Hi, a university lab wants a self-driving robot for research on pavements: finding its way among people, and finding objects by camera. I think we can sell five a year. It should go at about 4 km/h, a walking pace, in light rain, up ramps of 1 in 8 and over 20 mm lips at dropped kerbs. They want two hours at an average of 80 W, and fresh batteries put in on the street within five minutes, without lifting the robot. Each team also brings its own instrument pack, up to 5 kg and 180 x 100 x 75 mm, which has to go in and out easily and sit under cover.

It must carry the lab's laser scanner (60 x 60 mm base, 87 mm high, scanning level) with a clear view of at least the half circle ahead, plus cameras looking forward and to both sides. People will be close by, so it has to stop when it touches someone, hold itself on the ramp, and have stop buttons that anyone walking beside or behind can hit. Assume a panicked 500 N thump on top. For the lift and the van, keep it within 650 wide, 750 long and 750 high, and under 45 kg with batteries, so that two people can lift it with the pack in. It should look friendly and finished, not like a lab trolley.

We're a small builder of research robots: two people on assembly, a modest machine shop, and no money for steel moulds or welding fixtures. Parts and shop hours together should stay under 12,000 euros a robot, and the scanner, computer and drives will eat most of that.

---

**What the pavement asks**

I size for the full allowance: 45 kg of robot and 5 kg of instruments, 490 N.

- Ramp of 1 in 8: 490 x 0.124 = 61 N, plus about 7 N of rolling drag. On two 200 mm wheels that is 68 x 0.1 / 2 = 3.4 N m each.
- Speed: 4 km/h on a 200 mm wheel is about 105 rpm.
- Lip of 20 mm: the small rear wheels are the hard case, worked out below.
- Energy: 80 W x 2 h = 160 Wh.
- Lifting: 245 N for each person.

**Four wheels on the ground, and a way out for the batteries**

| Choice | Taken | Rejected, and why |
|---|---|---|
| Drive | Two driven front wheels, two castors behind | Four driven wheels: turning on the spot scrubs all four tyres, which at a grip of 0.8 takes 98 N x 0.1 m x sin 42° = 6.5 N m per wheel, far more than the ramp, and it needs two more gearmotors |
| Rear support | Castors 320 apart on a rocker | One middle castor: it stands where the batteries must come out. Two fixed castors: a lip under one lifts another wheel |
| Frame | Slotted 30 x 30 profile | Welded tube: needs a fixture, and the lab can't move things later |
| Shell | One vacuum-formed ABS skin | Hand-laid laminate: hours of skilled work on every shell |
| Energy | Two sealed lead batteries, 12 V 12 Ah | Lithium: lighter, but dearer, and the mass limit doesn't demand it |

The cost aim decides the last two rows. The batteries hold 288 Wh, so two hours uses 56 % and leaves room for lead's losses and ageing.

A 20 mm lip under one castor tilts the rocker by 3.6 degrees; rubber buffers stop it at 5. The batteries lie crosswise between the two gearmotors, in a drawer that leaves at the rear beneath the rocker beam.

**Keeping the weight off the gearheads**

Each wheel has a 60 W, 24 V motor with a 30:1 right-angle gearhead: 4 N m steady, 11 peak. The motors point rearward beside the batteries, so the tyres' outer faces are only 470 apart.

A wheel carries about 160 N at rest; I allow 500 N for shocks. Hung on the gearhead's 12 mm shaft, 62 mm out, that gives 31 N m and 183 MPa, reversed at every turn. So each wheel gets its own 15 mm shaft in two 6002 bearings, and a jaw coupling passes only torque. The hub is dished back over the housing, which puts the tyre's mid-plane between the bearings' centres. The bracket has a ledge under the rail, so its screws don't carry the weight by friction.

The spring brake gives 0.3 x 30 = 9 N m at each wheel; the ramp asks 3.

For the lip I take 43.5 kg, with the centre of mass about 145 mm behind the axle (an estimate). The lip's edge takes the castors' load at an effective 345 mm behind the axle, the pull's own moment allowed for. They then carry 427 x 145 / 345 = 179 N, and pulling them up takes 179 x tan 47° = 192 N, or 9.6 N m per wheel. At the full 45 kg plus pack it would be 11.1, just over the peak, so the robot has to stay lighter than its allowance.

**A shell that feels a touch**

The shell stands on four rubber mounts. A touch at the front moves it back: two switches open first, and after about 3 mm it meets buffers on the frame. Scanner and cameras stand on the frame, so they keep their aim. The collar's 170 mm bore lets the shell lift off over them.

The front mounts stand to the left and right of the crown's stop button, only 6 mm behind it. A 500 N thump on the button puts about 270 N on each, with the shell's weight; they are rated for 310.

A second button is at the rear. Buttons and bump switches cut the motors' supply and let the brakes close, and a restart button must then be pressed.

**Rain and the view out**

The scanner looks through an open slot 36 mm high, because a window would disturb the beam. Water that enters there or by the camera eyes drips into a gutter and leaves by a hose. The deck below roofs the computer. With the hatch open, the power board behind the deck would lie bare, as would the drive board under the deck's window once the payload tray is out. One lid of 2 mm sheet covers both. It hangs under the deck, so that the tray slides over it, and non-setting sealant closes the joint. For the fuses, four sunk screws are undone and the lid slides out to the rear. The slot lets the scanner see about 95 degrees to the left and 125 to the right.

**Instruments under the hatch**

The pack is screwed on the bench to a 224 x 100 tray with an M5 grid. The tray goes down through a 240 x 110 opening, slides forward and is held by two thumb screws.

**Pieces at five a year**

| Pieces | Material | Process, and what it asks |
|---|---|---|
| Shell | ABS, 3 mm | Vacuum forming on a male tool: 3 degrees of draft, large radii, openings routed afterwards |
| Head, cap | Resin | Printed and painted: the head's threads are bonded brass inserts |
| Gutter, recess inserts, shell lugs | ASA | Printed |
| Rails, members, posts, masts | Aluminium 6063-T6 | Sawn; posts and masts are tapped in their cores |
| Floor plate, upper deck, board lid, rear panel, hatch, battery tray, grips | Aluminium 5052-H32 | Laser-cut, some bent |
| Rocker beam, strap, guides | Aluminium 6061-T6 | Stock flat, sawn and drilled in jigs |
| Motor brackets | Aluminium 6061-T6 | Milled in two set-ups |
| Housings, hubs | Aluminium 6061-T6 | Turned; both bearings share one bore |
| Wheel shafts | Steel C45 | Turned, keyways milled, seats ground |
| Drawer runners | PA12 | Sintered; slide dry on the guides |

The laser-cut floor plate is also the frame's jig: its holes space the cross members, its notches place the brackets, and its slots the rocker's cheeks. No welding fixture is needed.

Bought: gearmotors, couplings, bearings, tyres, castors, batteries, computer, converters, scanner, cameras, switches, mounts, hinges and latches.

**Two people lifting**

A grip hangs at each side, close to the centre of mass, on a bracket cut from 8 mm angle, 40 wide. The bracket is weakest at the two screw holes in its short leg: 245 N x 102 mm / 286 mm³ = 87 MPa, about half of what 6063-T6 bears.

**Leads, assembly and service**

Most power leads run between floor plate and upper deck. Sensor leads climb behind the scanner, in its blind sector. Only the crown button's lead goes to the shell, and it unplugs under the cap. The drawer's plug mates as it shuts.

The frame is built first, then rocker, drives, electronics, deck, rear panel, drawer and sensors. The shell and then its cap come last: the lugs stand on their mounts, and the shell is lowered on to their adhesive, so the frame sets the fit.

**Check against the brief**

| Target | Verdict |
|---|---|
| 650 x 750 x 750 | Met: 574 wide, 681 long, 659 high over the buttons |
| Under 45 kg | Planned at 35 kg; the pieces add up to about 38.5 without cables. To be weighed |
| About 4 km/h | Met: 105 rpm x 0.628 m = 3.96 km/h |
| Ramp of 1 in 8 | Met: 3.4 of 4 N m; brakes 9 N m |
| 20 mm lip | Dry: torque suffices, but it needs a grip of 0.8; to be tested. Missed from rest on wet ground: it must arrive rolling, so after a stop there the driving program must back off for a run-up, slowly and only with the rear's pressure-sensitive edge fitted, as neither scanner nor cameras look that way; to be tested in the wet |
| 2 h at 80 W | Met on capacity; to be tested with aged batteries |
| Batteries in 5 minutes | To be timed. A castor turned inward blocks the drawer until the robot is rolled forward a little, while the batteries can still open its brakes. With flat ones the swap is then missed: the brakes need a hand release that works without current and springs back, and its levers, and how one person reaches both while rolling the robot, are to be worked out. Uneven ground doesn't jam the drawer: a 20 mm lip under one castor brings the rocker beam down by about 5 mm at the tray's walls, which clear the level beam by 7.5. For that the tray hangs 43 mm above the ground, no lower than the lifting grips |
| Instrument pack | It fits under cover, but with no play between the thumb screws' heads (200 - 20 = 180 mm), so these must move outward, and only 2 mm remain under the hinge screws. A hard thump, which squeezes the shell's mounts, may use that up: the hinge screws stand 5 mm out of their nuts and must be shortened; then to be tested |
| Scanner's half circle | Met: about 220 degrees |
| Cameras | Met: ahead and 70 degrees to each side |
| Stops on touch | Not shown at the front: a touch there cuts the drives, but the brakes' 2 x 9 / 0.1 = 180 N need about 0.15 m to stop 43.5 kg from 1.1 m/s, and the shell yields only 3 mm. A soft bumper that takes up the rest doesn't fit in the 69 mm left of the 750 mm length, so a lower speed near people, with a thinner bumper or without, is to be worked out, and the force tested. Missed at the sides and rear, which need pressure-sensitive edges in the same stop circuit; how these pass the battery door, and how their leads part when the shell is lifted, is to be worked out |
| Stop buttons in reach | Met from beside: the crown's is 659 high, where ISO 13850 asks for 600 to 1,700. Missed from behind: one must lean over to it or stoop to the other, 248 high. That one must rise behind the hatch on a post from the frame, which spares the shell's mounts, to about the crown's height; how the shell closes round the post against rain is to be worked out, and the reach to be tried |
| Friendly, finished look | One painted shell with a head; for the lab to judge |
| 500 N thump | Missed on the fenders. On the crown the mounts are within their rating, 270 of 310 N; straight above one mount the thump exceeds it, and on a fender's front end, 120 mm ahead of a mount that stands 299 ahead of the rear one, leverage makes it up to 500 x 419 / 299 = 700 N. So each mount needs a solid stop beside it and, at 700 x 102 / 286 = 250 MPa, a stronger bracket. Its hold on the rail has to be worked out too, as its two screws, 14 mm above the heel, would each pull at the slot with 700 x 106 / 14 / 2 = 2,650 N. Shell, cap and bonded lugs to be tested |
| Light rain | To be tested. The underside is open, so no deep puddles. With the hatch open the lid keeps drops off both boards, save slanting ones: past its open sides these can reach the power board's outer 25 mm, so that board is lacquered and its sockets are greased. The service hub beside the lid stays bare, so that leads can be plugged in |
| Two-person lift | Met in the brackets' bending, at 87 MPa. Their hold on the rail isn't shown: each of the two screws pulls at the slot with 245 x 106 / 15 / 2 = 870 N, to be set against the profile's rating before release |
| 12,000 euros | Not costed: prices and shop hours must be added up before release. Lead batteries, formed shell, stock profile and jig-drilled flats serve it |

The formed wall will vary around 3 mm; its corners are to be measured on the first shell.

The changes that the table still asks for aren't in the model that follows yet. Next:

1. Draw and test those for touch, stop buttons, thump and the instrument pack's screws: the release waits for them.
2. Then the brakes' hand release, for which it waits too.
3. Program the run-up and test it in the wet. The release waits for this too, as a robot stuck at a dropped kerb stands with its tail in the road.

design.py (build123d, millimetres) builds the pieces and their assembly, and ends with product, the parts list, where each made piece names the folder of its shop programs. Its other words: bodies: what moves as one, the first standing still; joins: how the copies of a body hold; joints: a tree, each at 0 in the pose drawn; stops: copies that meet at the end of a range; rolls: how it runs on the floor; cables: drawn only; order: each copy with the way it comes from, and how far; show: about six seconds of the product at work; along: threaded on before the wire is fixed; carries: the load of its use; yearly: how many are made in a year; spec: the ratings, loads, sizes and flows of such a product; drives: what moves each axis; tools: tool points with their payload. Part 1 of 4:

FILE: design.py
"""Red autonomous pavement robot: two driven front wheels, two castors on a rocker, one formed shell, a sensor turret."""

import functools
import math

from build123d import *

# The robot drives toward -y; +x is its left side.

# ---------------------------------------------------------------- shell
WALL, DRAFT, SKIRT_Z, BLEND = 3, 3, 46, 12
LEAN = math.tan(math.radians(DRAFT))
# Side outlines run from the skirt at the front over the top to the skirt at the rear: (y, z, corner radius).
BODY_FRONT, BODY_REAR, BROW_Z, TAIL_Z = -3, 605, 362, 308
BODY_HALF, BODY_EDGE = 204, 40
DECK_CROWN, DECK_END = (205, 412), (520, 376)
BODY_SIDE = [(BODY_FRONT, SKIRT_Z, 0), (BODY_FRONT + LEAN * (BROW_Z - SKIRT_Z), BROW_Z, 50), (*DECK_CROWN, 500), (*DECK_END, 110),
             (BODY_REAR - LEAN * (TAIL_Z - SKIRT_Z), TAIL_Z, 55), (BODY_REAR, SKIRT_Z, 0)]
FENDER_FRONT, FENDER_REAR, NOSE_Z, HAUNCH_Z = -54, 576, 222, 356
FENDER_IN, FENDER_OUT, FENDER_EDGE = 105, 287, 50
FENDER_SIDE = [(FENDER_FRONT, SKIRT_Z, 0), (FENDER_FRONT + LEAN * (NOSE_Z - SKIRT_Z), NOSE_Z, 105), (260, 312, 1200),
               (FENDER_REAR - LEAN * (HAUNCH_Z - SKIRT_Z), HAUNCH_Z, 140), (FENDER_REAR, SKIRT_Z, 0)]
BULGE_FRONT, BULGE_Z, BULGE_HALF, BULGE_EDGE = -26, 256, 62, 26
BULGE_SIDE = [(BULGE_FRONT, SKIRT_Z, 0), (BULGE_FRONT + LEAN * (BULGE_Z - SKIRT_Z), BULGE_Z, 36), (100, 290, 0), (100, SKIRT_Z, 0)]
NOTCH_W, NOTCH_Z, TRIM_R = 136, 100, 6
RECESS_X, RECESS_Z, RECESS_W, RECESS_H = 101, 293, 92, 34
RECESS_DEEP, RECESS_WALL, RECESS_RIM = 14, 2, 5
PLATE_X, PLATE_Z, PLATE_W, PLATE_H, PLATE_T = -195, 126, 104, 102, 1.5
WINDOW_W, WINDOW_TOP = 256, 277  # open to the skirt, so that the shell lifts off past the rear panel

# ---------------------------------------------------------------- turret
HEAD_Y = 160
COLLAR_R, COLLAR_Z, COLLAR_EDGE, COLLAR_BLEND = 106, 435, 6, 4
COLLAR_BORE, TURRET_PCD = 170, 186  # the shell lifts off over the cameras
HEAD_R, HEAD_TOP, HEAD_WALL, BRIM_EDGE = 102, 548, 3, 7
MOUTH_Z, MOUTH_H, MOUTH_FROM, MOUTH_TO = 500, 36, -112, 80  # angles from straight ahead, toward the left
HEAD_FLANGE_R, HEAD_FLANGE_T, HEAD_BOSS_D, HEAD_BOSS_H = 86, 4, 13, 11
CAP_R, CAP_TOP, CAP_EDGE, CAP_FLARE = 90, 644, 52, 4
SPIGOT_H, SPIGOT_PLAY, SPIGOT_BOSS_R = 12, 0.7, 77
CAP_SCREW_ANGLES = (135, 180, 225)
EYE_Z, EYE_D = 580, 36
EYE_ANGLES = (0, 70, -70)  # the third eye mirrors the second
WELL_D, WELL_Z = 48, 620
DRAIN_D, DRAIN_WALL, DRAIN_FALL = 6, 2, 10  # from the floor of the well out through the back of the cap

# ---------------------------------------------------------------- hatch
DECK_SLOPE = math.atan2(DECK_CROWN[1] - DECK_END[1], DECK_END[0] - DECK_CROWN[0])
HATCH_Y, HATCH_W, HATCH_L, HATCH_T, HATCH_R = 322, 276, 158, 2, 12
HATCH_GAP, GASKET_T, GASKET_W = 4, 6, 10
OPENING_W, OPENING_FROM, OPENING_TO, OPENING_R = 240, 30, 140, 12
PACKER_W, PACKER_T, HINGE_X, HINGE_GAP = 21, HATCH_GAP + HATCH_T, 85, 1
HINGE_L, HINGE_T, HINGE_BARREL, HINGE_PITCH, HINGE_SPLIT = 40, 5, 11, 25, 25
LATCH_X, LATCH_V, LATCH_D, LATCH_FLAT, LATCH_CAM = 85, 119, 16, 13.5, 30

# ---------------------------------------------------------------- frame: slotted profile 30 x 30, slot 8
PROFILE, SLOT_W, SLOT_LIP, SLOT_ROOM, SLOT_DEEP, CORE_D = 30, 8.2, 2.1, 16.5, 9, 6.8
HALF = PROFILE / 2
RAIL_X, RAIL_Z, RAIL_FRONT, RAIL_L = 135, 210, 20, 560
RAIL_TOP, RAIL_LOW, RAIL_OUT = RAIL_Z + HALF, RAIL_Z - HALF, RAIL_X + HALF
MEMBER_L = 2 * RAIL_X - PROFILE
AXLE_Y, WHEELBASE, ROCKER_BAY = 90, 375, 87  # the bay lies between the two rear cross members
ROCKER_Y = AXLE_Y + WHEELBASE
MEMBER_YS = (RAIL_FRONT + HALF, ROCKER_Y - ROCKER_BAY / 2 - HALF, ROCKER_Y + ROCKER_BAY / 2 + HALF)
CORNER_L, CORNER_T, CORNER_HOLE = 28, 4.5, 18
SHEET, BEND_R = 3, 3
FLOOR_TOP, FLOOR_END = RAIL_TOP + SHEET, MEMBER_YS[2] + HALF
FLOOR_EAR, LOCATING_PLAY = 8, 0.3  # notches and slots in the floor plate locate motor brackets, shell brackets and cheeks
POST_YS, POST_L, CORE_TAP = (75, 365), 72, 18
DECK_Z = FLOOR_TOP + POST_L
DECK_TOP = DECK_Z + SHEET
MAST_X, MAST_V, MAST_L = 30, 20, 132
FLOOR_BOLTS = [*[(s * RAIL_X, y) for y in (35, 240, 505) for s in (1, -1)], *[(s * 35, y) for y in MEMBER_YS for s in (1, -1)]]
CLEAR = {3: 3.4, 4: 4.5, 5: 5.5, 6: 6.6, 8: 9}  # ISO 273 clearance holes
CLINCH_HOLE = {3: 4.2, 4: 5.4, 5: 6.4}
SINK_D = {4: 9.36, 5: 11.6, 6: 13.8}  # the ISO 10642 heads lie 0.2 under the face
INSERT_D, INSERT_L, BONDED_HOLE = 6.3, 8, 6.4  # knurled insert M4
GROMMET_HOLE, GROMMET_BORE, SEAL_PCD, SEAL_BORE = 20, 15, 8, 4

# ---------------------------------------------------------------- payload tray
PAYLOAD_Y, PAYLOAD_TRAY, PAYLOAD_GRID, PAYLOAD_PITCH = 322, (224, 100, 6), (7, 3), 25  # it passes the hatch with a load of 180 x 100 x 75
THUMB_SCREWS = [(s * 100, 38) for s in (1, -1)]  # under the hatch
DECK_WINDOW = (170, 80)  # under the tray and over the drive board
BOARD_LID, LID_TAIL, LID_T, LID_PITCH = (184, 112), (160, 146), 2, (120, 98)  # it closes the window from below, and its tail reaches back over the power board

# ---------------------------------------------------------------- shell mounts and lifting grips
# A slap of 500 N on the crown puts 270 N on each front mount, which is rated for 310 N.
MOUNT_X, MOUNT_YS, SHELL_MOUNT_D, SHELL_MOUNT_H, SHELL_MOUNT_PLATE, SHELL_MOUNT_STUD = 256, (166, 465), 25, 20, 2, 18
OUTRIGGER_Z, OUTRIGGER_W, OUTRIGGER_BOLTS = 196, 40, (-8, 8)
OUTRIGGER_REACH, OUTRIGGER_H, OUTRIGGER_T = 120, 50, 8  # stock angle
LUG_Z = OUTRIGGER_Z + OUTRIGGER_T + SHELL_MOUNT_H
LUG_PAD, LUG_PAD_TOP, LUG_SHELF, LUG_NOSE, LUG_CHEEK = (90, 60, 3), -4, 9, 14, 8
LUG_TRAVEL = 4.5  # fore and aft, until a cheek meets the bracket; the cap has 6.9 to the front camera
BUFFER_X = 84  # on the front cross member, 3 behind the shell
GRIP_Y, GRIP_Z, GRIP_W, GRIP_NECK, GRIP_BACK, GRIP_TAB, GRIP_LEDGE = 240, 43, 100, 40, 17.5, 14, 20  # beside the centre of mass, 3 below the skirt
GRIP_T, GRIP_BEND_R = 5, 6.5

# ---------------------------------------------------------------- drive unit, along the axle from the gearhead's face
TYRE_D, TYRE_W, TRACK = 200, 50, 420
AXLE_Z = TYRE_D / 2
BRACKET_T, BRACKET_W, BRACKET_REBATE = 12, 100, 2
GEAR_X = RAIL_OUT - BRACKET_REBATE
BRACKET_BOLTS, BRACKET_WINDOW = (-36, -12, 12, 36), (68, 60, 26, 9)  # window: height above the axle, width, depth, radius
BEVEL_BOX, GEAR_D, GEAR_L, GEAR_PILOT, GEAR_PCD, GEAR_SHAFT, GEAR_SHAFT_L = 56, 52, 48, 32, 40, 12, 26
GEAR_SEAT_DEEP, SHAFT_HOLE = 3.5, 20
MOTOR_L, BRAKE_L, ENCODER_L = 115, 25, 14  # they point rearward, beside the batteries
HOUSING_PILOT, PILOT_DEEP, FLANGE_D, FLANGE_T, FLANGE_PCD = 60, 3, 92, 8, 76
BELL_BORE, BELL_END, NOSE_D, LIP_D, LIP_T = 50, 58, 44, 28, 2.5
BELL_WINDOW_D, BELL_WINDOW_Z = 20, 37  # underneath, to see the jaws meet and to reach the clamp screw
BEARING_ID, BEARING_OD, BEARING_W, BEARING_Z, SPACER_L, SPACER_D = 15, 32, 9, 54, 16, 19  # 6002-2RS
OUTER_BEARING_Z = BEARING_Z + BEARING_W + SPACER_L
CLIP_Z, CLIP_GROOVE_D, CLIP_GROOVE_W = OUTER_BEARING_Z + BEARING_W, 33.7, 1.3  # DIN 472 32 x 1.2
HOUSING_END, HUB_SPACER_L = CLIP_Z + 4, 6
COUPLING_D, COUPLING_Z, COUPLING_HUB, COUPLING_GAP = 30, 15, 11, 13
HUB_Z, HUB_L, HUB_D, WEB_T = CLIP_Z + HUB_SPACER_L, 20, 36, 5
TYRE_Z = TRACK / 2 - TYRE_W / 2 - GEAR_X
RIM_D, RIM_WALL, RIM_FLANGE_D, WEB_HOLES, WEB_HOLE_D, WEB_PCD = 160, 5, 168, 8, 25, 100
SHAFT_START, SHAFT_COLLAR, SHAFT_END, SHAFT_TAP = 37, 3, HUB_Z + HUB_L - 1, 16
SEAT_D, HUB_SEAT_D, STUB_D = 15.006, 14.98, 11.99  # ground: k6 under the bearings, f7 in the hub, h6 in the coupling
WHEEL_KEY, COUPLING_KEY = (5, 16, 3, HUB_Z + 9), (4, 10, 2.5, SHAFT_START + 7)  # DIN 6885 A: width, length, depth in the shaft, middle
HUB_KEYWAY, END_WASHER_D, END_WASHER_T = 2.3, 25, 4
EDGE = 0.5  # lead-in chamfer

# ---------------------------------------------------------------- rocker and castors
ROCKER_Z, ROCKER_SWING, CASTOR_X = 186, 5, 160
CASTOR_D, CASTOR_W, CASTOR_H, CASTOR_TRAIL, CASTOR_PLATE, CASTOR_HOLES = 125, 37, 155, 38, (85, 100), (60, 80)
CASTOR_PLATE_T, CASTOR_RACE, CASTOR_RACE_H, CASTOR_HUB, CASTOR_AXLE, CASTOR_T = 3, 64, 11, 44, 10, 3
PAD_T, PAD_SCREW = 10, 22
BEAM = (390, 60, 10)  # stock flat
BEAM_FOOT = CASTOR_H + PAD_T - ROCKER_Z
PIN_D, PIN_PLAY, BUSH_OD, BUSH_L, BUSH_FLANGE = 12, 0.04, 14, 17, 1
CHEEK_T, CHEEK_W, CHEEK_DROP, CHEEK_BOLT_X, CHEEK_TAB = 10, 70, 15, 22, 24
CHEEK_GAP = ROCKER_BAY - 2 * CHEEK_T
BLOCK = (70, CHEEK_GAP - 2 * BUSH_FLANGE - 0.5, 22)  # its bushes lie 48 apart; a castor that is caught presses them with 5 MPa
BLOCK_SCREWS, BLOCK_TAP = (48, 40), 14
PIN_GROOVE_D, PIN_GROOVE_W, PIN_END, PIN_CENTRE = 11.5, 1.1, 3, 2.5  # DIN 471 12 x 1
PIN_CLIP = ROCKER_BAY / 2 + 0.3
STOP_D, STOP_H = 20, 8

# ---------------------------------------------------------------- battery drawer
BATTERY, BATTERY_Y, BATTERY_POLE = (98, 151, 95), 122, (30, 60)  # they lie crosswise, one behind the other, over the axle
TRAY_Z, TRAY_H, TRAY_TAB_W, TRAY_BRIM, TRAY_BOLT, PAD_FOAM = 43, 114.5, 60, 24, 15, 3
GRIP_FOAM, FOAM_SQUEEZE, GRIP_PAD, SIDE_PAD_Z = 6, 2, (80, 20), 52  # foam on all sides takes up the 1 mm by which batteries differ
TRAY_IN, TRAY_HALF = (size + GRIP_FOAM - FOAM_SQUEEZE for size in (BATTERY[1] / 2, BATTERY[0]))  # to the inside of each wall and each end tab
BATTERY_Z = TRAY_Z + SHEET + PAD_FOAM
STRAP_W, STRAP_T, STRAP_Z = 30, 8, BATTERY_Z + BATTERY[2] + GRIP_FOAM - FOAM_SQUEEZE  # stock flat
GUIDE_IN, GUIDE_W, GUIDE_T, GUIDE_YS, SPACER_OD, HANGER_L = 86, 25, 8, (25, 575), 14, 50  # stock flat
GUIDE_TOP, HANGER_XS = RAIL_LOW - HANGER_L, (93, 103, 103)  # the front spacer stands in the runner's way, and stops the drawer
RUNNER, RUNNER_BACK, RUNNER_LIP, RUNNER_PLAY, RUNNER_LEAD, RUNNER_PITCH = (175, 24, 10), 3, 11, 0.5, (8, 2.5), 70
RUNNER_Y = MEMBER_YS[0] + SPACER_OD / 2 + RUNNER[0] / 2
DOOR_W, DOOR_TOP, DOORWAY_W, DOORWAY_TOP = 244, 203, 196, 193
DOOR_LATCH_X, DOOR_LATCH_Z, DOOR_PAD_X, DOOR_GRIP, DOOR_SCREW_X, DOOR_TAP = 78, 118, 110, (90, 24), 8, 12
PLUG, PLUG_NOSE, PLUG_Z, PLUG_SCREW, PLUG_HOLE = (30, 34, 25), (23, 13, 13), 173, 12, 14
SOCKET_BODY, SOCKET_EARS, SOCKET_EAR_T = (32, 34, 33), 48, 4.5
SOCKET_FACE = MEMBER_YS[2] + 26
PLUG_Y = SOCKET_FACE + 1 + PLUG[1] / 2

# ---------------------------------------------------------------- electrics
BOARD, BOARD_T, BOARD_HOLES, BOARD_HOLE_D, BOARD_R, STANDOFF_L = (150, 100), 1.6, (140, 90), 3.2, 3, 10
BOARD_HOLE_PLACES = [(i * BOARD_HOLES[0] / 2, j * BOARD_HOLES[1] / 2) for i in (1, 0, -1) for j in (1, -1)]
BOARD_Z = RAIL_TOP + STANDOFF_L
DRIVE_BOARD_AT, POWER_BOARD_AT = (0, 300), (0, 413)
DRIVE_SOCKETS = {"supply": (62, 8), "logic": (62, 32), "computer": (-40, 39), "left motor": (26, -41), "right motor": (-26, -41),
                 "left brake": (56, -41), "right brake": (-56, -41), "left encoder": (65, -24), "right encoder": (-65, -24)}
POWER_SOCKETS = {"battery": (58, -24), "switch": (56, 6), "charger": (54, 41), "drives": (-14, -41), "logic": (-37, -41), "19 V": (-50, -41), "12 V": (-61, -41),
                 "fan": (-62, 42), "release": (-53, 42), "restart": (-44, 42), "crown stop": (-32, 42), "rear stop": (-16, 42), "right bumper": (14, 42), "left bumper": (27, 42)}
CONVERTER, CONVERTER_EARS, CONVERTER_X, CONVERTER_Y, CONVERTER_PLUG = (46, 60, 20), 72, 112, 165, 16
FUSE, FUSE_EARS, FUSE_Y, FUSE_STUD = (22, 50, 18), 62, 290, 15
MODULE, MODULE_EARS, GYRO_AT, HUB_AT, HUB_PORTS = (30, 36, 14), 48, (0, 96), (-98, 452), (-12, -2, 8)  # gyro and service hub
ANTENNA_D, ANTENNA_H, ANTENNA_AT = 46, 12, (-100, 110)
BUMPER, BUMPER_X, BUMPER_Y, BUMPER_HOLES, BUMPER_PLUNGER, BUMPER_TRAVEL = (32, 42, 16), 72, 24, (20, 35), (7, 13.5), 5  # it opens after 1
EAR_T = 2.5
FLOOR_GROMMETS = [(100, 295), (-100, 295), (174, 203)]  # two motors and the drain hose
DECK_SEALS = [(22, 236), (-18, 236), (-62, 236)]
CLIP, CLIP_DROP, CLIP_YS = 16, 7, (370, 395, 490, 515)  # for the drawer's two leads in turn
MOUNT_D, MOUNT_H = 15, 15
COMPUTER, COMPUTER_Y, COMPUTER_FEET = (170, 126, 44), 139, (140, 96)
COMPUTER_Z = FLOOR_TOP + MOUNT_H
COMPUTER_PORTS = {"supply": (-72, 10), "hub": (-50, 10), "drive board": (-30, 10), "antenna": (-72, 28), "gyro": (-55, 28), "right camera": (-36, 28),
                  "front camera": (-18, 28), "left camera": (0, 28), "scanner": (18, 28), "spare USB": (46, 28), "spare Ethernet": (66, 28)}  # x, height
PANEL_Z, PANEL_LOW, PANEL_TOP, PANEL_BOLT_YS = 248, 50, 287, (548, 568)  # the switches stand in a row at PANEL_Z
PANEL_FLANGE, PANEL_TAB = 20, 52
PANEL_PARTS = {"fan": (-90, 46), "restart": (-44, 16.2), "stop": (0, 22.3), "switch": (42, 19.3), "release": (76, 16.2), "charger": (104, 16.2)}  # x, hole
FAN, FAN_T, FAN_PITCH, FILTER_T = 50, 15, 40, 4
ESTOP_D, ESTOP_HOLE, ESTOP_HEAD, ESTOP_RISE, ESTOP_DEEP, ESTOP_TRAVEL = 22, 22.3, 40, 39, 47, 5

# ---------------------------------------------------------------- sensors
SENSOR_Z = DECK_TOP + MAST_L
SENSOR_PLATE_D, SENSOR_SEALS = 150, (22, 50)
SCANNER, SCANNER_V, SCANNER_HOLES = (60, 60, 87), -28, 40
PILLAR_AT, PILLAR_D, PILLAR_L, PILLAR_TAP = 42, 12, 124, 12
CAMERA_Z = SENSOR_Z + SHEET + PILLAR_L
CAMERA_RING_D, CAMERA_RING_BORE, CAMERA_HOLES = 136, 66, 18
CROWN_SOCKET_AT = (-20, 47)
# Rain that comes in by the slot or the eyes drips from the sensor plate and the collar into a gutter, and leaves by a hose under the shell
GUTTER_IN, GUTTER_OUT, GUTTER_WALL, GUTTER_Z, GUTTER_RIM, GUTTER_PCD = 65, 97, 2.5, 408, 426, 134
SPIGOT_X, SPIGOT_D, SPIGOT_L, SPIGOT_FLANGE = 82, 8, 18, (14, 1)
CAMERA, CAMERA_BACK, HOOD_D, HOOD_L, HOOD_FRONT = (30, 22, 30), 40, 38, 8, 78

LOW = (Align.CENTER, Align.CENTER, Align.MIN)
HIGH = (Align.CENTER, Align.CENTER, Align.MAX)


# ================================================================ planes and patterns
def seat(at, out, along):
    """A place on a face: z points out of it, x runs along it."""
    return Location(Plane(at, x_dir=along, z_dir=out))


def grid(pitch, at=(0, 0)):
    return [(at[0] + i * pitch[0] / 2, at[1] + j * pitch[1] / 2) for i in (1, -1) for j in (1, -1)]


def ring(diameter, count=4, start=45):
    return [(diameter / 2 * math.cos(a), diameter / 2 * math.sin(a)) for a in (math.radians(start + k * 360 / count) for k in range(count))]


def facing(angle, radius, z):
    """A plane on the turret that looks outward, so many degrees left of straight ahead."""
    out = Vector(math.sin(math.radians(angle)), -math.cos(math.radians(angle)))
    return Plane(out * radius + Vector(0, 0, z), x_dir=(-out.Y, out.X, 0), z_dir=out)


def front_wall(y_at_skirt, x, z):
    return Plane((x, y_at_skirt + LEAN * (z - SKIRT_Z), z), x_dir=(1, 0, 0), z_dir=(0, -1, LEAN))


# The openings at the front and the rear are routed square to the robot's length.
FRONT_TRIM = Plane(front_wall(BODY_FRONT, 0, RECESS_Z).origin, x_dir=(1, 0, 0), z_dir=(0, -1, 0))
REAR_TRIM = Plane((0, BODY_REAR - LEAN * (PANEL_Z - SKIRT_Z), PANEL_Z), x_dir=(-1, 0, 0), z_dir=(0, 1, 0))
# The rear panel leans with the wall, a squeezed gasket inside it. Seen from behind the robot, its x runs toward the robot's right.
PANEL_PLANE = Plane(REAR_TRIM.origin, x_dir=(-1, 0, 0), z_dir=(0, 1, LEAN)).offset(-WALL - HATCH_GAP - SHEET)
DOOR_PLANE = PANEL_PLANE.offset(SHEET + HATCH_GAP)
HATCH_PLANE = Plane((0, HATCH_Y, DECK_CROWN[1] - (HATCH_Y - DECK_CROWN[0]) * math.tan(DECK_SLOPE)), x_dir=(1, 0, 0), z_dir=(0, math.sin(DECK_SLOPE), math.cos(DECK_SLOPE)))
HINGE_HOLES = [s * HINGE_X + h * HINGE_PITCH / 2 for s in (1, -1) for h in (1, -1)]
OPENING_Y = HATCH_Y + (OPENING_FROM + OPENING_TO) / 2 * math.cos(DECK_SLOPE)
OPENING_L = (OPENING_TO - OPENING_FROM) * math.cos(DECK_SLOPE)


def outline(points, radii=None):
    """A closed outline; radii rounds the corners that it names by their place in the list."""
    with BuildSketch() as flat:
        with BuildLine():
            Polyline(*points, close=True)
        make_face()
        for k, radius in (radii or {}).items():
            fillet(flat.vertices().sort_by_distance(points[k])[0], radius)
    return flat.sketch


def half_section(points, radii=None):
    """The half section (radius, z) of a round piece."""
    return Plane.XZ * outline(points, radii)


# ================================================================ shell
def side_outline(corners, inset, low):
    """A side outline, moved in by inset and carried down to the height low."""
    points = [Vector(y, z) for y, z, _ in corners]
    for end, inner in ((0, 1), (-1, -2)):
        points[end] += (points[end] - points[inner]) * ((points[end].Y - low) / (points[inner].Y - points[end].Y))
    inward = [Vector(way.Y, -way.X) for way in ((b - a).normalized() for a, b in zip(points, points[1:]))]
    moved = [points[0] + Vector(inset / inward[0].X, 0),
             *[p + (a + b) * (inset / (1 + a.dot(b))) for p, a, b in zip(points[1:-1], inward, inward[1:])],
             points[-1] + Vector(inset / inward[-1].X, 0)]
    return Plane.YZ * outline([(p.X, p.Y) for p in moved], {k: c[2] - inset for k, c in enumerate(corners) if c[2]})


def lobe(corners, x0, x1, edge, inset, low):
    """One rounded body of the shell, between two drafted flanks."""
    def step(z):
        return (z - SKIRT_Z) * LEAN + inset * math.hypot(1, LEAN)

    buried = corners[-1][0] - 1 if not corners[-2][2] else math.inf  # a square rear end lies inside another lobe
    with BuildPart() as body:
        extrude(side_outline(corners, inset, low), FENDER_OUT + WALL, both=True)
        flanks = [(x0 + step(0), 0), (x1 - step(0), 0), (x1 - step(COLLAR_Z), COLLAR_Z), (x0 + step(COLLAR_Z), COLLAR_Z)]
        extrude(Plane.XZ * outline(flanks), 2 * BODY_REAR, both=True, mode=Mode.INTERSECT)
        sides = [f for f in body.faces().filter_by(GeomType.PLANE) if abs(f.normal_at().X) > 0.9]
        fillet([e for f in sides for e in f.edges() if e.center().Z > low + 1 and e.center().Y < buried], edge - inset)
    return body.part


@functools.cache
def skin(inset=0, low=SKIRT_Z, collar_edge=COLLAR_EDGE):
    """The solid within the shell's outer face, or within a face that lies so far inside it."""
    body = lobe(BODY_SIDE, -BODY_HALF, BODY_HALF, BODY_EDGE, inset, low)
    fenders = [lobe(FENDER_SIDE, x0, x1, FENDER_EDGE, inset, low) for x0, x1 in ((FENDER_IN, FENDER_OUT), (-FENDER_OUT, -FENDER_IN))]
    bulge = lobe(BULGE_SIDE, -BULGE_HALF, BULGE_HALF, BULGE_EDGE, inset, low)
    top, foot, radius = COLLAR_Z - inset, TAIL_Z, COLLAR_R - inset
    collar = half_section([(0, foot), (radius + LEAN * (COLLAR_Z - foot), foot), (radius + LEAN * inset, top), (0, top)], {2: collar_edge - inset})
    with BuildPart() as turret:
        revolve(collar, Axis.Z)
    with BuildPart() as solid:
        add(body)
        add([*fenders, bulge])
        fillet([e for e in solid.edges(Select.NEW) if e.center().Z > low + 1], BLEND + inset)
        with Locations(Location((0, HEAD_Y, 0), (0, 0, 90))):
            add(turret.part)
        fillet(solid.edges(Select.NEW), COLLAR_BLEND + inset)
    return solid.part


def front_openings():
    """Two recesses and the notch, in the plane FRONT_TRIM."""
    with BuildSketch() as flat:
        with Locations((RECESS_X, 0), (-RECESS_X, 0)):
            SlotOverall(RECESS_W, RECESS_H)
        with Locations((0, NOTCH_Z - RECESS_Z)):
            RectangleRounded(NOTCH_W, NOTCH_Z - SKIRT_Z + 3 * TRIM_R, TRIM_R, align=(Align.CENTER, Align.MAX))
    return flat.sketch


def top_openings():
    with BuildSketch() as flat:
        with Locations((0, HEAD_Y)):
            Circle(COLLAR_BORE / 2)
        with Locations((0, OPENING_Y)):
            RectangleRounded(OPENING_W, OPENING_L, OPENING_R)
    return flat.sketch


def rear_opening():
    with BuildSketch() as flat:
        with Locations((0, WINDOW_TOP - PANEL_Z)):
            RectangleRounded(WINDOW_W, WINDOW_TOP - SKIRT_Z + 3 * TRIM_R, TRIM_R, align=(Align.CENTER, Align.MAX))
    return flat.sketch


def make_shell():
    with BuildPart() as shell:
        add(skin())
        add(skin(WALL, SKIRT_Z - 10), mode=Mode.SUBTRACT)
        extrude(FRONT_TRIM * front_openings(), 60, both=True, mode=Mode.SUBTRACT)
        extrude(REAR_TRIM * rear_opening(), 20, both=True, mode=Mode.SUBTRACT)
        extrude(Plane.XY.offset(COLLAR_Z + 1) * top_openings(), -70, mode=Mode.SUBTRACT)
        with Locations(*[(x, HEAD_Y + y, COLLAR_Z) for x, y in ring(TURRET_PCD)]):
            Hole(CLEAR[4] / 2, 2 * WALL)
        with Locations(*[Location(HATCH_PLANE) * Pos(x, -HINGE_PITCH / 2) for x in HINGE_HOLES]):
            Hole(CLEAR[4] / 2, 2 * WALL)
    return shell.part


def make_recess_insert():
    """A black pocket behind each front opening; its rim is bonded at z = 0."""
    with BuildPart() as insert:
        with BuildSketch():
            SlotOverall(RECESS_W + 2 * RECESS_RIM, RECESS_H + 2 * RECESS_RIM)
        extrude(amount=-RECESS_RIM)
        chamfer(insert.edges().group_by(Axis.Z)[0], RECESS_RIM - RECESS_WALL)
        with BuildSketch():
            SlotOverall(RECESS_W + 2 * RECESS_WALL, RECESS_H + 2 * RECESS_WALL)
        extrude(amount=-RECESS_DEEP - RECESS_WALL)
        with BuildSketch():
            SlotOverall(RECESS_W, RECESS_H)
        extrude(amount=-RECESS_DEEP, mode=Mode.SUBTRACT)
    return insert.part


def make_number_plate():
    with BuildPart() as plate:
        with BuildSketch():
            RectangleRounded(PLATE_W, PLATE_H, 3)
        extrude(amount=PLATE_T)
    return plate.part


LUG_WALL = FENDER_OUT - LEAN * (LUG_Z - SKIRT_Z) - WALL * math.hypot(1, LEAN) - MOUNT_X
LUG_FACE = Plane((LUG_WALL, 0, 0), x_dir=(0, -1, 0), z_dir=(-1, 0, -LEAN))  # the fender's inner face, seen from the top of the mount


def make_lug():
    """A pad that is bonded inside a fender at z = 0, and a shelf that stands on the mount, between two cheeks that straddle the bracket."""
    inside, (width, height, thick) = OUTRIGGER_W + 2 * LUG_TRAVEL, LUG_PAD
    top, foot = LUG_PAD_TOP, LUG_PAD_TOP - height
    side = [(-LUG_NOSE, LUG_SHELF), (LUG_WALL - LUG_SHELF, LUG_SHELF), (LUG_WALL - LEAN * top, top), (LUG_WALL - LEAN * (foot + 1), foot + 1),
            (LUG_WALL - thick, foot + 1), (-LUG_NOSE, -SHELL_MOUNT_H - OUTRIGGER_T)]
    with BuildPart() as block:
        extrude(Plane.XZ * outline(side, {0: 3, 5: 8}), inside / 2 + LUG_CHEEK, both=True)
        Box(width, inside, 2 * height, align=HIGH, mode=Mode.SUBTRACT)
        Hole(CLEAR[6] / 2)
    with BuildPart() as lug:
        with BuildSketch():
            with Locations((0, top)):
                RectangleRounded(width, height, 8, align=(Align.CENTER, Align.MAX))
        extrude(amount=thick)
        add(LUG_FACE.to_local_coords(block.part))
    return lug.part


# ================================================================ turret
def make_head():
    """Jaw, scanner slot and brim. It stands on the collar and carries the cap on a spigot."""
    inner, spigot = HEAD_R - HEAD_WALL, CAP_R - HEAD_WALL - SPIGOT_PLAY
    throat, top = spigot - HEAD_WALL, HEAD_TOP + SPIGOT_H
    wall = [(HEAD_FLANGE_R, COLLAR_Z), (HEAD_R, COLLAR_Z), (HEAD_R, HEAD_TOP), (spigot, HEAD_TOP), (spigot, top - 1), (spigot - 1, top), (throat, top),
            (throat, HEAD_TOP - HEAD_WALL), (inner, HEAD_TOP - HEAD_WALL - (inner - throat)), (inner, COLLAR_Z + HEAD_FLANGE_T), (HEAD_FLANGE_R, COLLAR_Z + HEAD_FLANGE_T)]
    with BuildPart() as mouth:
        with BuildSketch(Plane.XZ.rotated((0, 0, MOUTH_FROM - 90))):
            with Locations((HEAD_R, MOUTH_Z)):
                Rectangle(4 * HEAD_WALL, MOUTH_H)
        revolve(axis=Axis.Z, revolution_arc=MOUTH_TO - MOUTH_FROM)
        fillet(mouth.edges().filter_by(GeomType.LINE).filter_by(Plane.XY), 4)
    with BuildPart() as head:
        revolve(half_section(wall, {2: BRIM_EDGE}).rotate(Axis.Z, 90), Axis.Z)
        add(mouth.part, mode=Mode.SUBTRACT)
        with Locations(*[(x, y, COLLAR_Z) for x, y in ring(TURRET_PCD)]):
            Cylinder(HEAD_BOSS_D / 2, HEAD_BOSS_H, align=LOW)
            Cylinder(BONDED_HOLE / 2, HEAD_BOSS_H, align=LOW, mode=Mode.SUBTRACT)
        for angle in CAP_SCREW_ANGLES:
            with Locations(facing(angle, SPIGOT_BOSS_R, HEAD_TOP + SPIGOT_H / 2)):
                Box(HEAD_BOSS_D, SPIGOT_H, throat + 1 - SPIGOT_BOSS_R, align=LOW)
                Cylinder(BONDED_HOLE / 2, CAP_R - SPIGOT_BOSS_R, align=LOW, mode=Mode.SUBTRACT)
    return head.part


def make_cap():
    """The dome, with the camera eyes and a drained well for the stop button; its foot flares on to the brim."""
    well, inner, toe = WELL_D / 2, CAP_R - HEAD_WALL, HEAD_TOP + 0.8
    wall = [(inner + 0.6, HEAD_TOP), (CAP_R + CAP_FLARE, HEAD_TOP), (CAP_R + CAP_FLARE, toe), (CAP_R, toe), (CAP_R, CAP_TOP), (well, CAP_TOP), (well, WELL_Z),
            (ESTOP_HOLE / 2, WELL_Z), (ESTOP_HOLE / 2, WELL_Z - HEAD_WALL), (well + HEAD_WALL, WELL_Z - HEAD_WALL), (well + HEAD_WALL, CAP_TOP - HEAD_WALL),
            (inner, CAP_TOP - HEAD_WALL), (inner, HEAD_TOP + 1)]
    drain = Plane((0, well, WELL_Z + DRAIN_D / 2 - 1), x_dir=(1, 0, 0), z_dir=(0, 1, -math.tan(math.radians(DRAIN_FALL))))
    with BuildPart() as pipe:
        revolve(half_section([(well + 1, HEAD_TOP), (CAP_R - 1, HEAD_TOP), (CAP_R - 1, CAP_TOP - 1), (well + 1, CAP_TOP - 1)], {2: CAP_EDGE - 1}), Axis.Z)
        with Locations(drain.offset(-DRAIN_D)):
            Cylinder(DRAIN_D / 2 + DRAIN_WALL, CAP_R, align=LOW, mode=Mode.INTERSECT)
    with BuildPart() as cap:
        revolve(half_section(wall, {3: CAP_FLARE - 0.5, 4: CAP_EDGE, 5: 2, 10: 3, 11: CAP_EDGE - HEAD_WALL}).rotate(Axis.Z, 70), Axis.Z)
        add(pipe.part)
        with Locations(drain.offset(-DRAIN_D)):
            Cylinder(DRAIN_D / 2, CAP_R, align=LOW, mode=Mode.SUBTRACT)
        with Locations(*[facing(angle, CAP_R, EYE_Z) for angle in EYE_ANGLES]):
            Cylinder(EYE_D / 2, 6 * HEAD_WALL, mode=Mode.SUBTRACT)
        with Locations(*[facing(angle, CAP_R, HEAD_TOP + SPIGOT_H / 2) for angle in CAP_SCREW_ANGLES]):
            Cylinder(CLEAR[4] / 2, 4 * HEAD_WALL, mode=Mode.SUBTRACT)
            Cylinder(CLEAR[4], 2 * CAP_FLARE, align=LOW, mode=Mode.SUBTRACT)  # room for the screw's head
    return cap.part


GUTTER_SCREWS = ring(GUTTER_PCD, 3, 30)


def make_gutter():
    """A ring under the edges of sensor plate and collar; it hangs from the plate by its inner wall."""
    height, rim, inner, outer = SENSOR_Z - GUTTER_Z, GUTTER_RIM - GUTTER_Z, GUTTER_IN + GUTTER_WALL, GUTTER_OUT - GUTTER_WALL
    wall = [(GUTTER_IN, 0), (GUTTER_OUT, 0), (GUTTER_OUT, rim), (outer, rim), (outer, SHEET), (inner, SHEET), (inner, height), (GUTTER_IN, height)]
    with BuildPart() as gutter:
        revolve(half_section(wall, {4: 3, 5: 3}).rotate(Axis.Z, 90), Axis.Z)
        with Locations(*GUTTER_SCREWS):
            Cylinder(HEAD_BOSS_D / 2, height, align=LOW)
            with Locations((0, 0, height)):
                Cylinder(BONDED_HOLE / 2, INSERT_L + 2, align=HIGH, mode=Mode.SUBTRACT)
        with Locations((SPIGOT_X, 0, SHEET)):
            CounterBoreHole(SPIGOT_D / 2 + 0.15, SPIGOT_FLANGE[0] / 2 + 0.2, SPIGOT_FLANGE[1])
    return gutter.part


def make_sensor_plate():
    with BuildPart() as plate:
        with BuildSketch():
            Circle(SENSOR_PLATE_D / 2)
            for diameter, places in ((CLEAR[8], [(MAST_X, MAST_V), (-MAST_X, MAST_V)]), (CLEAR[5], [(PILLAR_AT, PILLAR_AT), (-PILLAR_AT, PILLAR_AT)]),
                                     (CLEAR[3], grid((SCANNER_HOLES, SCANNER_HOLES), (0, SCANNER_V))), (CLEAR[4], GUTTER_SCREWS), (GROMMET_HOLE, [(0, v) for v in SENSOR_SEALS])):
                with Locations(*places):
                    Circle(diameter / 2, mode=Mode.SUBTRACT)
        extrude(amount=SHEET)
    return plate.part


CAMERA_SCREWS = [Rot(0, 0, angle) * Pos(s * CAMERA_HOLES / 2, -CAMERA_BACK - CAMERA[1] / 2) for angle in EYE_ANGLES for s in (1, -1)]


def make_camera_ring():
    with BuildPart() as plate:
        with BuildSketch():
            Circle(CAMERA_RING_D / 2)
            for diameter, places in ((CAMERA_RING_BORE, [(0, 0)]), (CLEAR[5], [(PILLAR_AT, PILLAR_AT), (-PILLAR_AT, PILLAR_AT)]),
                                     (CLEAR[3], CAMERA_SCREWS), (PANEL_PARTS["charger"][1], [CROWN_SOCKET_AT])):
                with Locations(*places):
                    Circle(diameter / 2, mode=Mode.SUBTRACT)
        extrude(amount=SHEET)
    return plate.part


def make_pillar():
    with BuildPart() as pillar:
        Cylinder(PILLAR_D / 2, PILLAR_L, align=LOW)
        chamfer(pillar.edges().filter_by(GeomType.CIRCLE), EDGE)
        with Locations(Pos(0, 0, PILLAR_L), Rot(180, 0, 0)):
            add(tapped_hole(5, PILLAR_TAP), mode=Mode.SUBTRACT)
    return pillar.part


# ================================================================ hatch
def latch_hole():
    with BuildSketch(mode=Mode.PRIVATE) as double_d:
        Circle(LATCH_D / 2 + 0.15)
        Rectangle(LATCH_FLAT + 0.3, 2 * LATCH_D, mode=Mode.INTERSECT)
    return double_d.sketch


def make_hatch():
    with BuildPart() as hatch:
        with BuildSketch():
            with Locations((0, HINGE_GAP)):
                RectangleRounded(HATCH_W, HATCH_L - HINGE_GAP, HATCH_R, align=(Align.CENTER, Align.MIN))
            with Locations(*[(x, HINGE_PITCH / 2) for x in HINGE_HOLES]):
                Circle(CLINCH_HOLE[4] / 2, mode=Mode.SUBTRACT)
            with Locations((LATCH_X, LATCH_V), (-LATCH_X, LATCH_V)):
                add(latch_hole(), mode=Mode.SUBTRACT)
        extrude(amount=HATCH_T)
    return hatch.part


def make_hatch_gasket():  # soft cellular EPDM, 8 kPa at a third: 60 N on the two latches
    """Drawn at its free thickness; the shut hatch squeezes it by a third."""
    with BuildPart() as gasket:
        with BuildSketch():
            with Locations((0, (OPENING_FROM + OPENING_TO) / 2)):
                RectangleRounded(OPENING_W + 2 + 2 * GASKET_W, OPENING_TO - OPENING_FROM + 2 + 2 * GASKET_W, OPENING_R + GASKET_W)
                RectangleRounded(OPENING_W + 2, OPENING_TO - OPENING_FROM + 2, OPENING_R, mode=Mode.SUBTRACT)
        extrude(amount=GASKET_T)
    return gasket.part


def make_hinge_packer():
    with BuildPart() as packer:
        with BuildSketch():
            with Locations((0, -HINGE_GAP)):
                RectangleRounded(HATCH_W, PACKER_W, 4, align=(Align.CENTER, Align.MAX))
            with Locations(*[(x, -HINGE_PITCH / 2) for x in HINGE_HOLES]):
                Circle(CLEAR[4] / 2, mode=Mode.SUBTRACT)
        extrude(amount=PACKER_T)
    return packer.part


# ================================================================ frame
TAP_DRILL = {4: 3.3, 5: 4.2, 6: 5, 8: 6.8}
PITCH = {3: 0.5, 4: 0.7, 5: 0.8, 6: 1, 8: 1.25}


def tapped_hole(d, depth):
    """A blind thread down from z = 0, with its drilled run-out and the drill's point."""
    r, floor = TAP_DRILL[d] / 2, -depth - 3 * PITCH[d]
    with BuildPart(mode=Mode.PRIVATE) as hole:
        revolve(half_section([(0, 0), (d / 2, 0), (d / 2, -depth), (r, -depth), (r, floor), (0, floor - r / math.tan(math.radians(59)))]), Axis.Z)
    return hole.part


@functools.cache
def profile_section():
    lip, floor, shoulder = HALF - SLOT_LIP, HALF - SLOT_DEEP, HALF - SLOT_DEEP + (SLOT_ROOM - SLOT_W) / 2
    side = [(SLOT_W / 2, HALF + 1), (SLOT_W / 2, lip), (SLOT_ROOM / 2, lip), (SLOT_ROOM / 2, shoulder), (SLOT_W / 2, floor)]
    slot = outline(side + [(-x, y) for x, y in reversed(side)], {k: 0.4 for k in range(1, 9)})
    with BuildSketch() as section:
        RectangleRounded(PROFILE, PROFILE, 2)
        with PolarLocations(0, 4):
            add(slot, mode=Mode.SUBTRACT)
        Circle(CORE_D / 2, mode=Mode.SUBTRACT)
        with GridLocations(PROFILE - 6.8, PROFILE - 6.8, 2, 2):
            Circle(1.7, mode=Mode.SUBTRACT)
    return section.sketch


def profile(length, tapped_ends=()):
    with BuildPart() as bar:
        extrude(profile_section(), length)
        for z in tapped_ends:
            with Locations((0, 0, z)):
                Cylinder(4, 2 * CORE_TAP, mode=Mode.SUBTRACT)  # M8 in the core
    return bar.part


def make_rail():
    return profile(RAIL_L)


def make_cross_member():
    return profile(MEMBER_L)


def make_post():
    return profile(POST_L, (POST_L,))


def make_mast():
    return profile(MAST_L, (0, MAST_L))


POSTS = [(s * RAIL_X, y, way) for y, way in zip(POST_YS, (1, -1)) for s in (1, -1)]  # way: the side on which its bracket stands
POST_BOLTS = [(x, y + way * (HALF + CORNER_HOLE)) for x, y, way in POSTS]
STANDOFFS = [(x + u, y + v) for x, y in (DRIVE_BOARD_AT, POWER_BOARD_AT) for u, v in BOARD_HOLE_PLACES]
CONVERTERS = [(-CONVERTER_X, CONVERTER_Y), (CONVERTER_X, CONVERTER_Y)]
EARS = [(x, y + s * pitch / 2) for (x, y), pitch in (*[(p, CONVERTER_EARS) for p in CONVERTERS], (HUB_AT, MODULE_EARS)) for s in (1, -1)]
GYRO_EARS = [(GYRO_AT[0], GYRO_AT[1] + s * MODULE_EARS / 2) for s in (1, -1)]
BUMPER_SCREWS = [(s * BUMPER_X + h * BUMPER_HOLES[0] / 2, BUMPER_Y + BUMPER_HOLES[1]) for s in (1, -1) for h in (1, -1)]
OUTRIGGER_YS = (*MOUNT_YS, GRIP_Y)
CHEEK_YS = [ROCKER_Y + s * (CHEEK_GAP + CHEEK_T) / 2 for s in (-1, 1)]


def make_floor_plate():
    """It is the frame's jig too: its holes space the cross members, its notches the brackets and its slots the rocker's cheeks."""
    hose_x, hose_y = FLOOR_GROMMETS[2]
    with BuildPart() as plate:
        with BuildSketch():
            with Locations((0, RAIL_FRONT)):
                RectangleRounded(2 * (RAIL_OUT + FLOOR_EAR), FLOOR_END - RAIL_FRONT, 4, align=(Align.CENTER, Align.MIN))
            with Locations((hose_x - 8, hose_y)):
                SlotCenterToCenter(16, 32)
            for y, width, inner in ((AXLE_Y, BRACKET_W, RAIL_OUT), *[(y, OUTRIGGER_W, RAIL_OUT) for y in OUTRIGGER_YS]):
                with Locations(*[(s * (inner - LOCATING_PLAY + FLOOR_EAR), y) for s in (1, -1)]):
                    Rectangle(2 * FLOOR_EAR, width + LOCATING_PLAY, mode=Mode.SUBTRACT)
            with Locations(*[(0, y) for y in CHEEK_YS]):
                Rectangle(CHEEK_TAB + LOCATING_PLAY, CHEEK_T + LOCATING_PLAY, mode=Mode.SUBTRACT)
            for diameter, places in ((CLEAR[6], FLOOR_BOLTS + POST_BOLTS), (CLINCH_HOLE[3], STANDOFFS), (CLINCH_HOLE[4], EARS + BUMPER_SCREWS),
                                     (CLEAR[4], grid(COMPUTER_FEET, (0, COMPUTER_Y))), (GROMMET_HOLE, FLOOR_GROMMETS)):
                with Locations(*places):
                    Circle(diameter / 2, mode=Mode.SUBTRACT)
        extrude(amount=SHEET)
    return plate.part


MASTS = [(MAST_X, HEAD_Y + MAST_V), (-MAST_X, HEAD_Y + MAST_V)]
THUMB_NUTS = [(x, PAYLOAD_Y + y) for x, y in THUMB_SCREWS]
LID_SCREWS = grid(LID_PITCH, (0, PAYLOAD_Y))


def make_upper_deck():
    """With the lid under its window it is a closed roof for the computer and the drive board."""
    with BuildPart() as deck:
        with BuildSketch():
            with Locations((0, sum(POST_YS) / 2)):
                RectangleRounded(2 * RAIL_OUT, POST_YS[1] - POST_YS[0] + PROFILE, 4)
            with Locations((0, PAYLOAD_Y)):
                RectangleRounded(*DECK_WINDOW, 10, mode=Mode.SUBTRACT)
            for diameter, places in ((CLEAR[8], [p[:2] for p in POSTS] + MASTS), (CLINCH_HOLE[4], GYRO_EARS), (CLINCH_HOLE[5], THUMB_NUTS), (GROMMET_HOLE, DECK_SEALS)):
                with Locations(*places):
                    Circle(diameter / 2, mode=Mode.SUBTRACT)
        extrude(amount=SHEET)
        with Locations(*[(x, y, SHEET) for x, y in LID_SCREWS]):
            CounterSinkHole(CLEAR[4] / 2, SINK_D[4] / 2, counter_sink_angle=90)
    return deck.part


def make_board_lid():
    """It hangs under the deck and keeps all but slanting rain off both boards; beside its tail the service hub stays in reach."""
    with BuildPart() as lid:
        with BuildSketch():
            with Locations((0, PAYLOAD_Y)):
                RectangleRounded(*BOARD_LID, 4)
                RectangleRounded(*LID_TAIL, 4, align=(Align.CENTER, Align.MIN))
            with Locations(*LID_SCREWS):
                Circle(CLINCH_HOLE[4] / 2, mode=Mode.SUBTRACT)
        extrude(amount=LID_T)
    return lid.part


PAYLOAD_HOLES = [tuple(place.position)[:2] for place in GridLocations(PAYLOAD_PITCH, PAYLOAD_PITCH, *PAYLOAD_GRID)]


def payload_tray_outline():
    with BuildSketch() as flat:
        RectangleRounded(*PAYLOAD_TRAY[:2], 8)
    return flat.sketch


def make_payload_tray():
    """The instruments are screwed to it on the bench; it goes down through the hatch and forward over the deck."""
    with BuildPart() as tray:
        extrude(payload_tray_outline(), PAYLOAD_TRAY[2])
        for diameter, places in ((5, PAYLOAD_HOLES), (CLEAR[5], THUMB_SCREWS)):  # the grid is M5
            with Locations(*places):
                Hole(diameter / 2)
    return tray.part


def bent_strip(points, thickness=SHEET, radius=BEND_R):
    """The section of a sheet that follows these points with its middle, bent square at each corner."""
    with BuildSketch() as section:
        with BuildLine():
            FilletPolyline(*points, radius=radius + thickness / 2)
        trace(line_width=thickness)
    return section.sketch


SETBACK = BEND_R + SHEET  # from an outer face to the start of the bend
OUTRIGGER_HOLES = [(0, y, RAIL_Z - OUTRIGGER_Z) for y in OUTRIGGER_BOLTS]
OUTRIGGER_MOUNT = (MOUNT_X - RAIL_OUT, 0, 0)


def make_outrigger():
    """A slice of angle: the short leg is screwed to the rail, the long one carries a rubber mount or a grip. The origin lies on its heel."""
    reach, height, wall = OUTRIGGER_REACH, OUTRIGGER_H, OUTRIGGER_T
    with BuildPart() as bracket:
        extrude(Plane.XZ * outline([(0, 0), (reach, 0), (reach, wall), (wall, wall), (wall, height), (0, height)]), OUTRIGGER_W / 2, both=True)
        with Locations(*[Location(at, (0, 90, 0)) for at in OUTRIGGER_HOLES]):
            Cylinder(CLEAR[6] / 2, 3 * wall, mode=Mode.SUBTRACT)
        with Locations(OUTRIGGER_MOUNT):
            Cylinder(CLEAR[6] / 2, 3 * wall, mode=Mode.SUBTRACT)
    return bracket.part


GRIP_H = OUTRIGGER_Z - GRIP_Z
GRIP_TAPER = (40, GRIP_H - 20)  # between these depths it widens from the neck


def make_lifting_grip():
    """It hangs under its bracket at z = 0; the fingers reach under the skirt to its ledge."""
    mid, back = GRIP_T / 2, GRIP_BACK - GRIP_T / 2
    side = [(GRIP_NECK / 2, 0), (GRIP_NECK / 2, -GRIP_TAPER[0]), (GRIP_W / 2, -GRIP_TAPER[1]), (GRIP_W / 2, -GRIP_H)]
    with BuildPart() as grip:
        extrude(Plane.XZ * bent_strip([(-GRIP_TAB, -mid), (back, -mid), (back, mid - GRIP_H), (-GRIP_LEDGE, mid - GRIP_H)], GRIP_T, GRIP_BEND_R), GRIP_W / 2, both=True)
        extrude(Plane.YZ * outline(side + [(-y, z) for y, z in reversed(side)]), GRIP_W, both=True, mode=Mode.INTERSECT)
        Cylinder(CLEAR[6] / 2, 3 * GRIP_T, mode=Mode.SUBTRACT)
    return grip.part


# ================================================================ rear panel and door: y counts from the row of switches
PANEL_FOOT, PANEL_HEAD = PANEL_LOW - PANEL_Z, PANEL_TOP - PANEL_Z
PANEL_BOLTS = [tuple(PANEL_PLANE.to_local_coords(Vector(0, y, RAIL_Z)))[1:] for y in PANEL_BOLT_YS]


def panel_openings():
    with BuildSketch() as flat:
        for x, hole in PANEL_PARTS.values():
            with Locations((-x, 0)):
                Circle(hole / 2)
        with Locations(*grid((FAN_PITCH, FAN_PITCH), (-PANEL_PARTS["fan"][0], 0))):
            Circle(CLEAR[4] / 2)
        with Locations((0, DOORWAY_TOP - PANEL_Z)):
            RectangleRounded(DOORWAY_W, DOORWAY_TOP, TRIM_R, align=(Align.CENTER, Align.MAX))
    return flat.sketch


def panel_flange(root):
    """A flange in (y, z), from z = root inward: narrow beside the castors, with a tab that is screwed to the rail."""
    low, high = RAIL_LOW - PANEL_Z, RAIL_TOP - PANEL_Z
    edge = [(PANEL_FOOT, root), (PANEL_FOOT, -PANEL_FLANGE), (low, -PANEL_FLANGE), (low, -PANEL_TAB), (high, -PANEL_TAB), (high, -PANEL_FLANGE),
            (PANEL_HEAD, -PANEL_FLANGE), (PANEL_HEAD, root)]
    with BuildSketch() as flat:
        add(outline(edge, {k: 4 for k in range(1, 7)}))
        with Locations(*PANEL_BOLTS):
            Circle(CLEAR[6] / 2, mode=Mode.SUBTRACT)
    return flat.sketch


def make_rear_panel():
    """A channel that straddles the rails' ends. It carries the switches and frames the battery door."""
    mid, side = SHEET / 2, RAIL_OUT + SHEET / 2
    with BuildPart() as panel:
        extrude(Plane.XZ * bent_strip([(-side, -PANEL_TAB), (-side, mid), (side, mid), (side, -PANEL_TAB)]), PANEL_Z, both=True)
        extrude(Plane.YZ * panel_flange(SHEET), 2 * RAIL_OUT, both=True, mode=Mode.INTERSECT)
        extrude(panel_openings(), SHEET, mode=Mode.SUBTRACT)
    return panel.part


def make_panel_gasket():  # soft cellular EPDM
    """Drawn at its free thickness; the shell laps over it on three sides and squeezes it by a third."""
    head, half = WINDOW_TOP - PANEL_Z + 0.5, WINDOW_W / 2 + 2
    side = [(half, PANEL_FOOT), (half + GASKET_W, PANEL_FOOT), (half + GASKET_W, PANEL_HEAD - 1)]
    edge = [(half, head), *side, *[(-x, y) for x, y in reversed(side)], (-half, head)]
    with BuildPart() as gasket:
        extrude(outline(edge, {0: TRIM_R, 3: GASKET_W, 4: GASKET_W, 7: TRIM_R}), GASKET_T, dir=(0, 0, 1))
    return gasket.part


STRAP_MID = STRAP_Z + STRAP_T / 2
STRAP_END = DOOR_PLANE.origin.Y + LEAN * (DOOR_PLANE.origin.Z - STRAP_MID)
DOOR_SCREW_Y = DOOR_PLANE.to_local_coords(Vector(0, STRAP_END, STRAP_MID)).Y
DOOR_LATCH_PLACES = [Pos(-s * DOOR_LATCH_X, DOOR_LATCH_Z - PANEL_Z) * Rot(0, 0, 90 * s) for s in (1, -1)]  # the cams point outward


def make_battery_door():
    with BuildPart() as door:
        with BuildSketch():
            with Locations((0, PANEL_FOOT)):
                RectangleRounded(DOOR_W, DOOR_TOP - PANEL_LOW, TRIM_R, align=(Align.CENTER, Align.MIN))
            with Locations((0, DOOR_LATCH_Z - PANEL_Z)):
                SlotOverall(*DOOR_GRIP, mode=Mode.SUBTRACT)
            with Locations(*DOOR_LATCH_PLACES):
                add(latch_hole(), mode=Mode.SUBTRACT)
            with Locations((DOOR_SCREW_X, DOOR_SCREW_Y), (-DOOR_SCREW_X, DOOR_SCREW_Y)):
                Circle(CLEAR[4] / 2, mode=Mode.SUBTRACT)
        extrude(amount=HATCH_T)
    return door.part

# ================================================================ battery drawer
TRAY_L, TRAY_TAB_H = 2 * (TRAY_HALF - BEND_R), STRAP_Z - TRAY_Z  # the length of floor and walls, between the end tabs' bends
RUNNER_SCREW = GUIDE_TOP + RUNNER_LIP / 2
RUNNER_SCREW_YS = [RUNNER_Y + k * RUNNER_PITCH for k in (-1, 0, 1)]


def make_battery_tray():
    """A channel with a tall tab at each end, on whose brims the strap is screwed. The origin is the middle of its underside."""
    mid, wall, tab, brim = SHEET / 2, TRAY_IN + SHEET / 2, TRAY_HALF + SHEET / 2, TRAY_TAB_H - SHEET / 2
    with BuildPart() as tray:
        extrude(Plane.XZ * bent_strip([(-wall, TRAY_H), (-wall, mid), (wall, mid), (wall, TRAY_H)]), TRAY_L / 2, both=True)
        hat = bent_strip([(-TRAY_HALF - TRAY_BRIM, brim), (-tab, brim), (-tab, mid), (tab, mid), (tab, brim), (TRAY_HALF + TRAY_BRIM, brim)])
        extrude(Plane.YZ * hat, TRAY_TAB_W / 2, both=True)
        with Locations(*[(0, s * (TRAY_HALF + TRAY_BOLT), TRAY_TAB_H) for s in (1, -1)]):
            Cylinder(CLINCH_HOLE[5] / 2, 3 * SHEET, mode=Mode.SUBTRACT)
        with Locations(*[Location((0, y - BATTERY_Y, RUNNER_SCREW - TRAY_Z), (0, 90, 0)) for y in RUNNER_SCREW_YS]):
            Cylinder(CLINCH_HOLE[4] / 2, 3 * TRAY_IN, mode=Mode.SUBTRACT)
    return tray.part


STRAP_FRONT = BATTERY_Y - TRAY_HALF - TRAY_BRIM
STRAP_BOLT_YS = [BATTERY_Y + s * (TRAY_HALF + TRAY_BOLT) for s in (-1, 1)]
FUSE_SCREW_YS, PLUG_SCREW_YS = ([y + s * half for s in (-1, 1)] for y, half in ((FUSE_Y, FUSE_EARS / 2), (PLUG_Y, PLUG_SCREW)))
DOOR_SEATS = [seat((s * DOOR_SCREW_X, STRAP_END, 0), DOOR_PLANE.z_dir, (1, 0, 0)) for s in (1, -1)]


def make_battery_strap():
    """It holds the batteries down, is their handle, and reaches back to the door with fuse and plug. It lies along y, about z = 0."""
    half = STRAP_T / 2
    with BuildPart() as strap:
        side = [(STRAP_FRONT, -half), (STRAP_END + LEAN * half, -half), (STRAP_END - LEAN * half, half), (STRAP_FRONT, half)]
        extrude(Plane.YZ * outline(side), STRAP_W / 2, both=True)
        with Locations(*[(0, y, half) for y in STRAP_BOLT_YS]):
            CounterSinkHole(CLEAR[5] / 2, SINK_D[5] / 2, counter_sink_angle=90)
        for diameter, ys in ((4, FUSE_SCREW_YS), (CLEAR[4], PLUG_SCREW_YS), (PLUG_HOLE, [PLUG_Y])):
            with Locations(*[(0, y) for y in ys]):
                Hole(diameter / 2)
        with Locations(*DOOR_SEATS):
            add(tapped_hole(4, DOOR_TAP), mode=Mode.SUBTRACT)
    return strap.part


def make_drawer_runner():
    """Screwed to the tray's wall at z = 0; it hangs on the guide by the lip above y = 0, and both mouths of its slot are flared."""
    (length, height, width), (run_in, flare), slot = RUNNER, RUNNER_LEAD, GUIDE_T + RUNNER_PLAY
    mouth = [(length / 2 - run_in, 0), (length / 2, flare), (length / 2, -slot - flare), (length / 2 - run_in, -slot)]
    with BuildPart() as runner:
        with Locations((0, RUNNER_LIP, 0)):
            Box(length, height, width, align=(Align.CENTER, Align.MAX, Align.MIN))
        extrude(Plane.XY.offset(RUNNER_BACK) * outline(mouth + [(-x, y) for x, y in reversed(mouth)]), width, dir=(0, 0, 1), mode=Mode.SUBTRACT)
        with Locations((0, RUNNER_LIP / 2)):
            with GridLocations(RUNNER_PITCH, 0, 3, 1):
                Hole(CLEAR[4] / 2)
    return runner.part


GUIDE_X = GUIDE_IN + GUIDE_W / 2
GUIDE_HOLES = [(x - GUIDE_X, y) for x, y in zip(HANGER_XS, MEMBER_YS)]
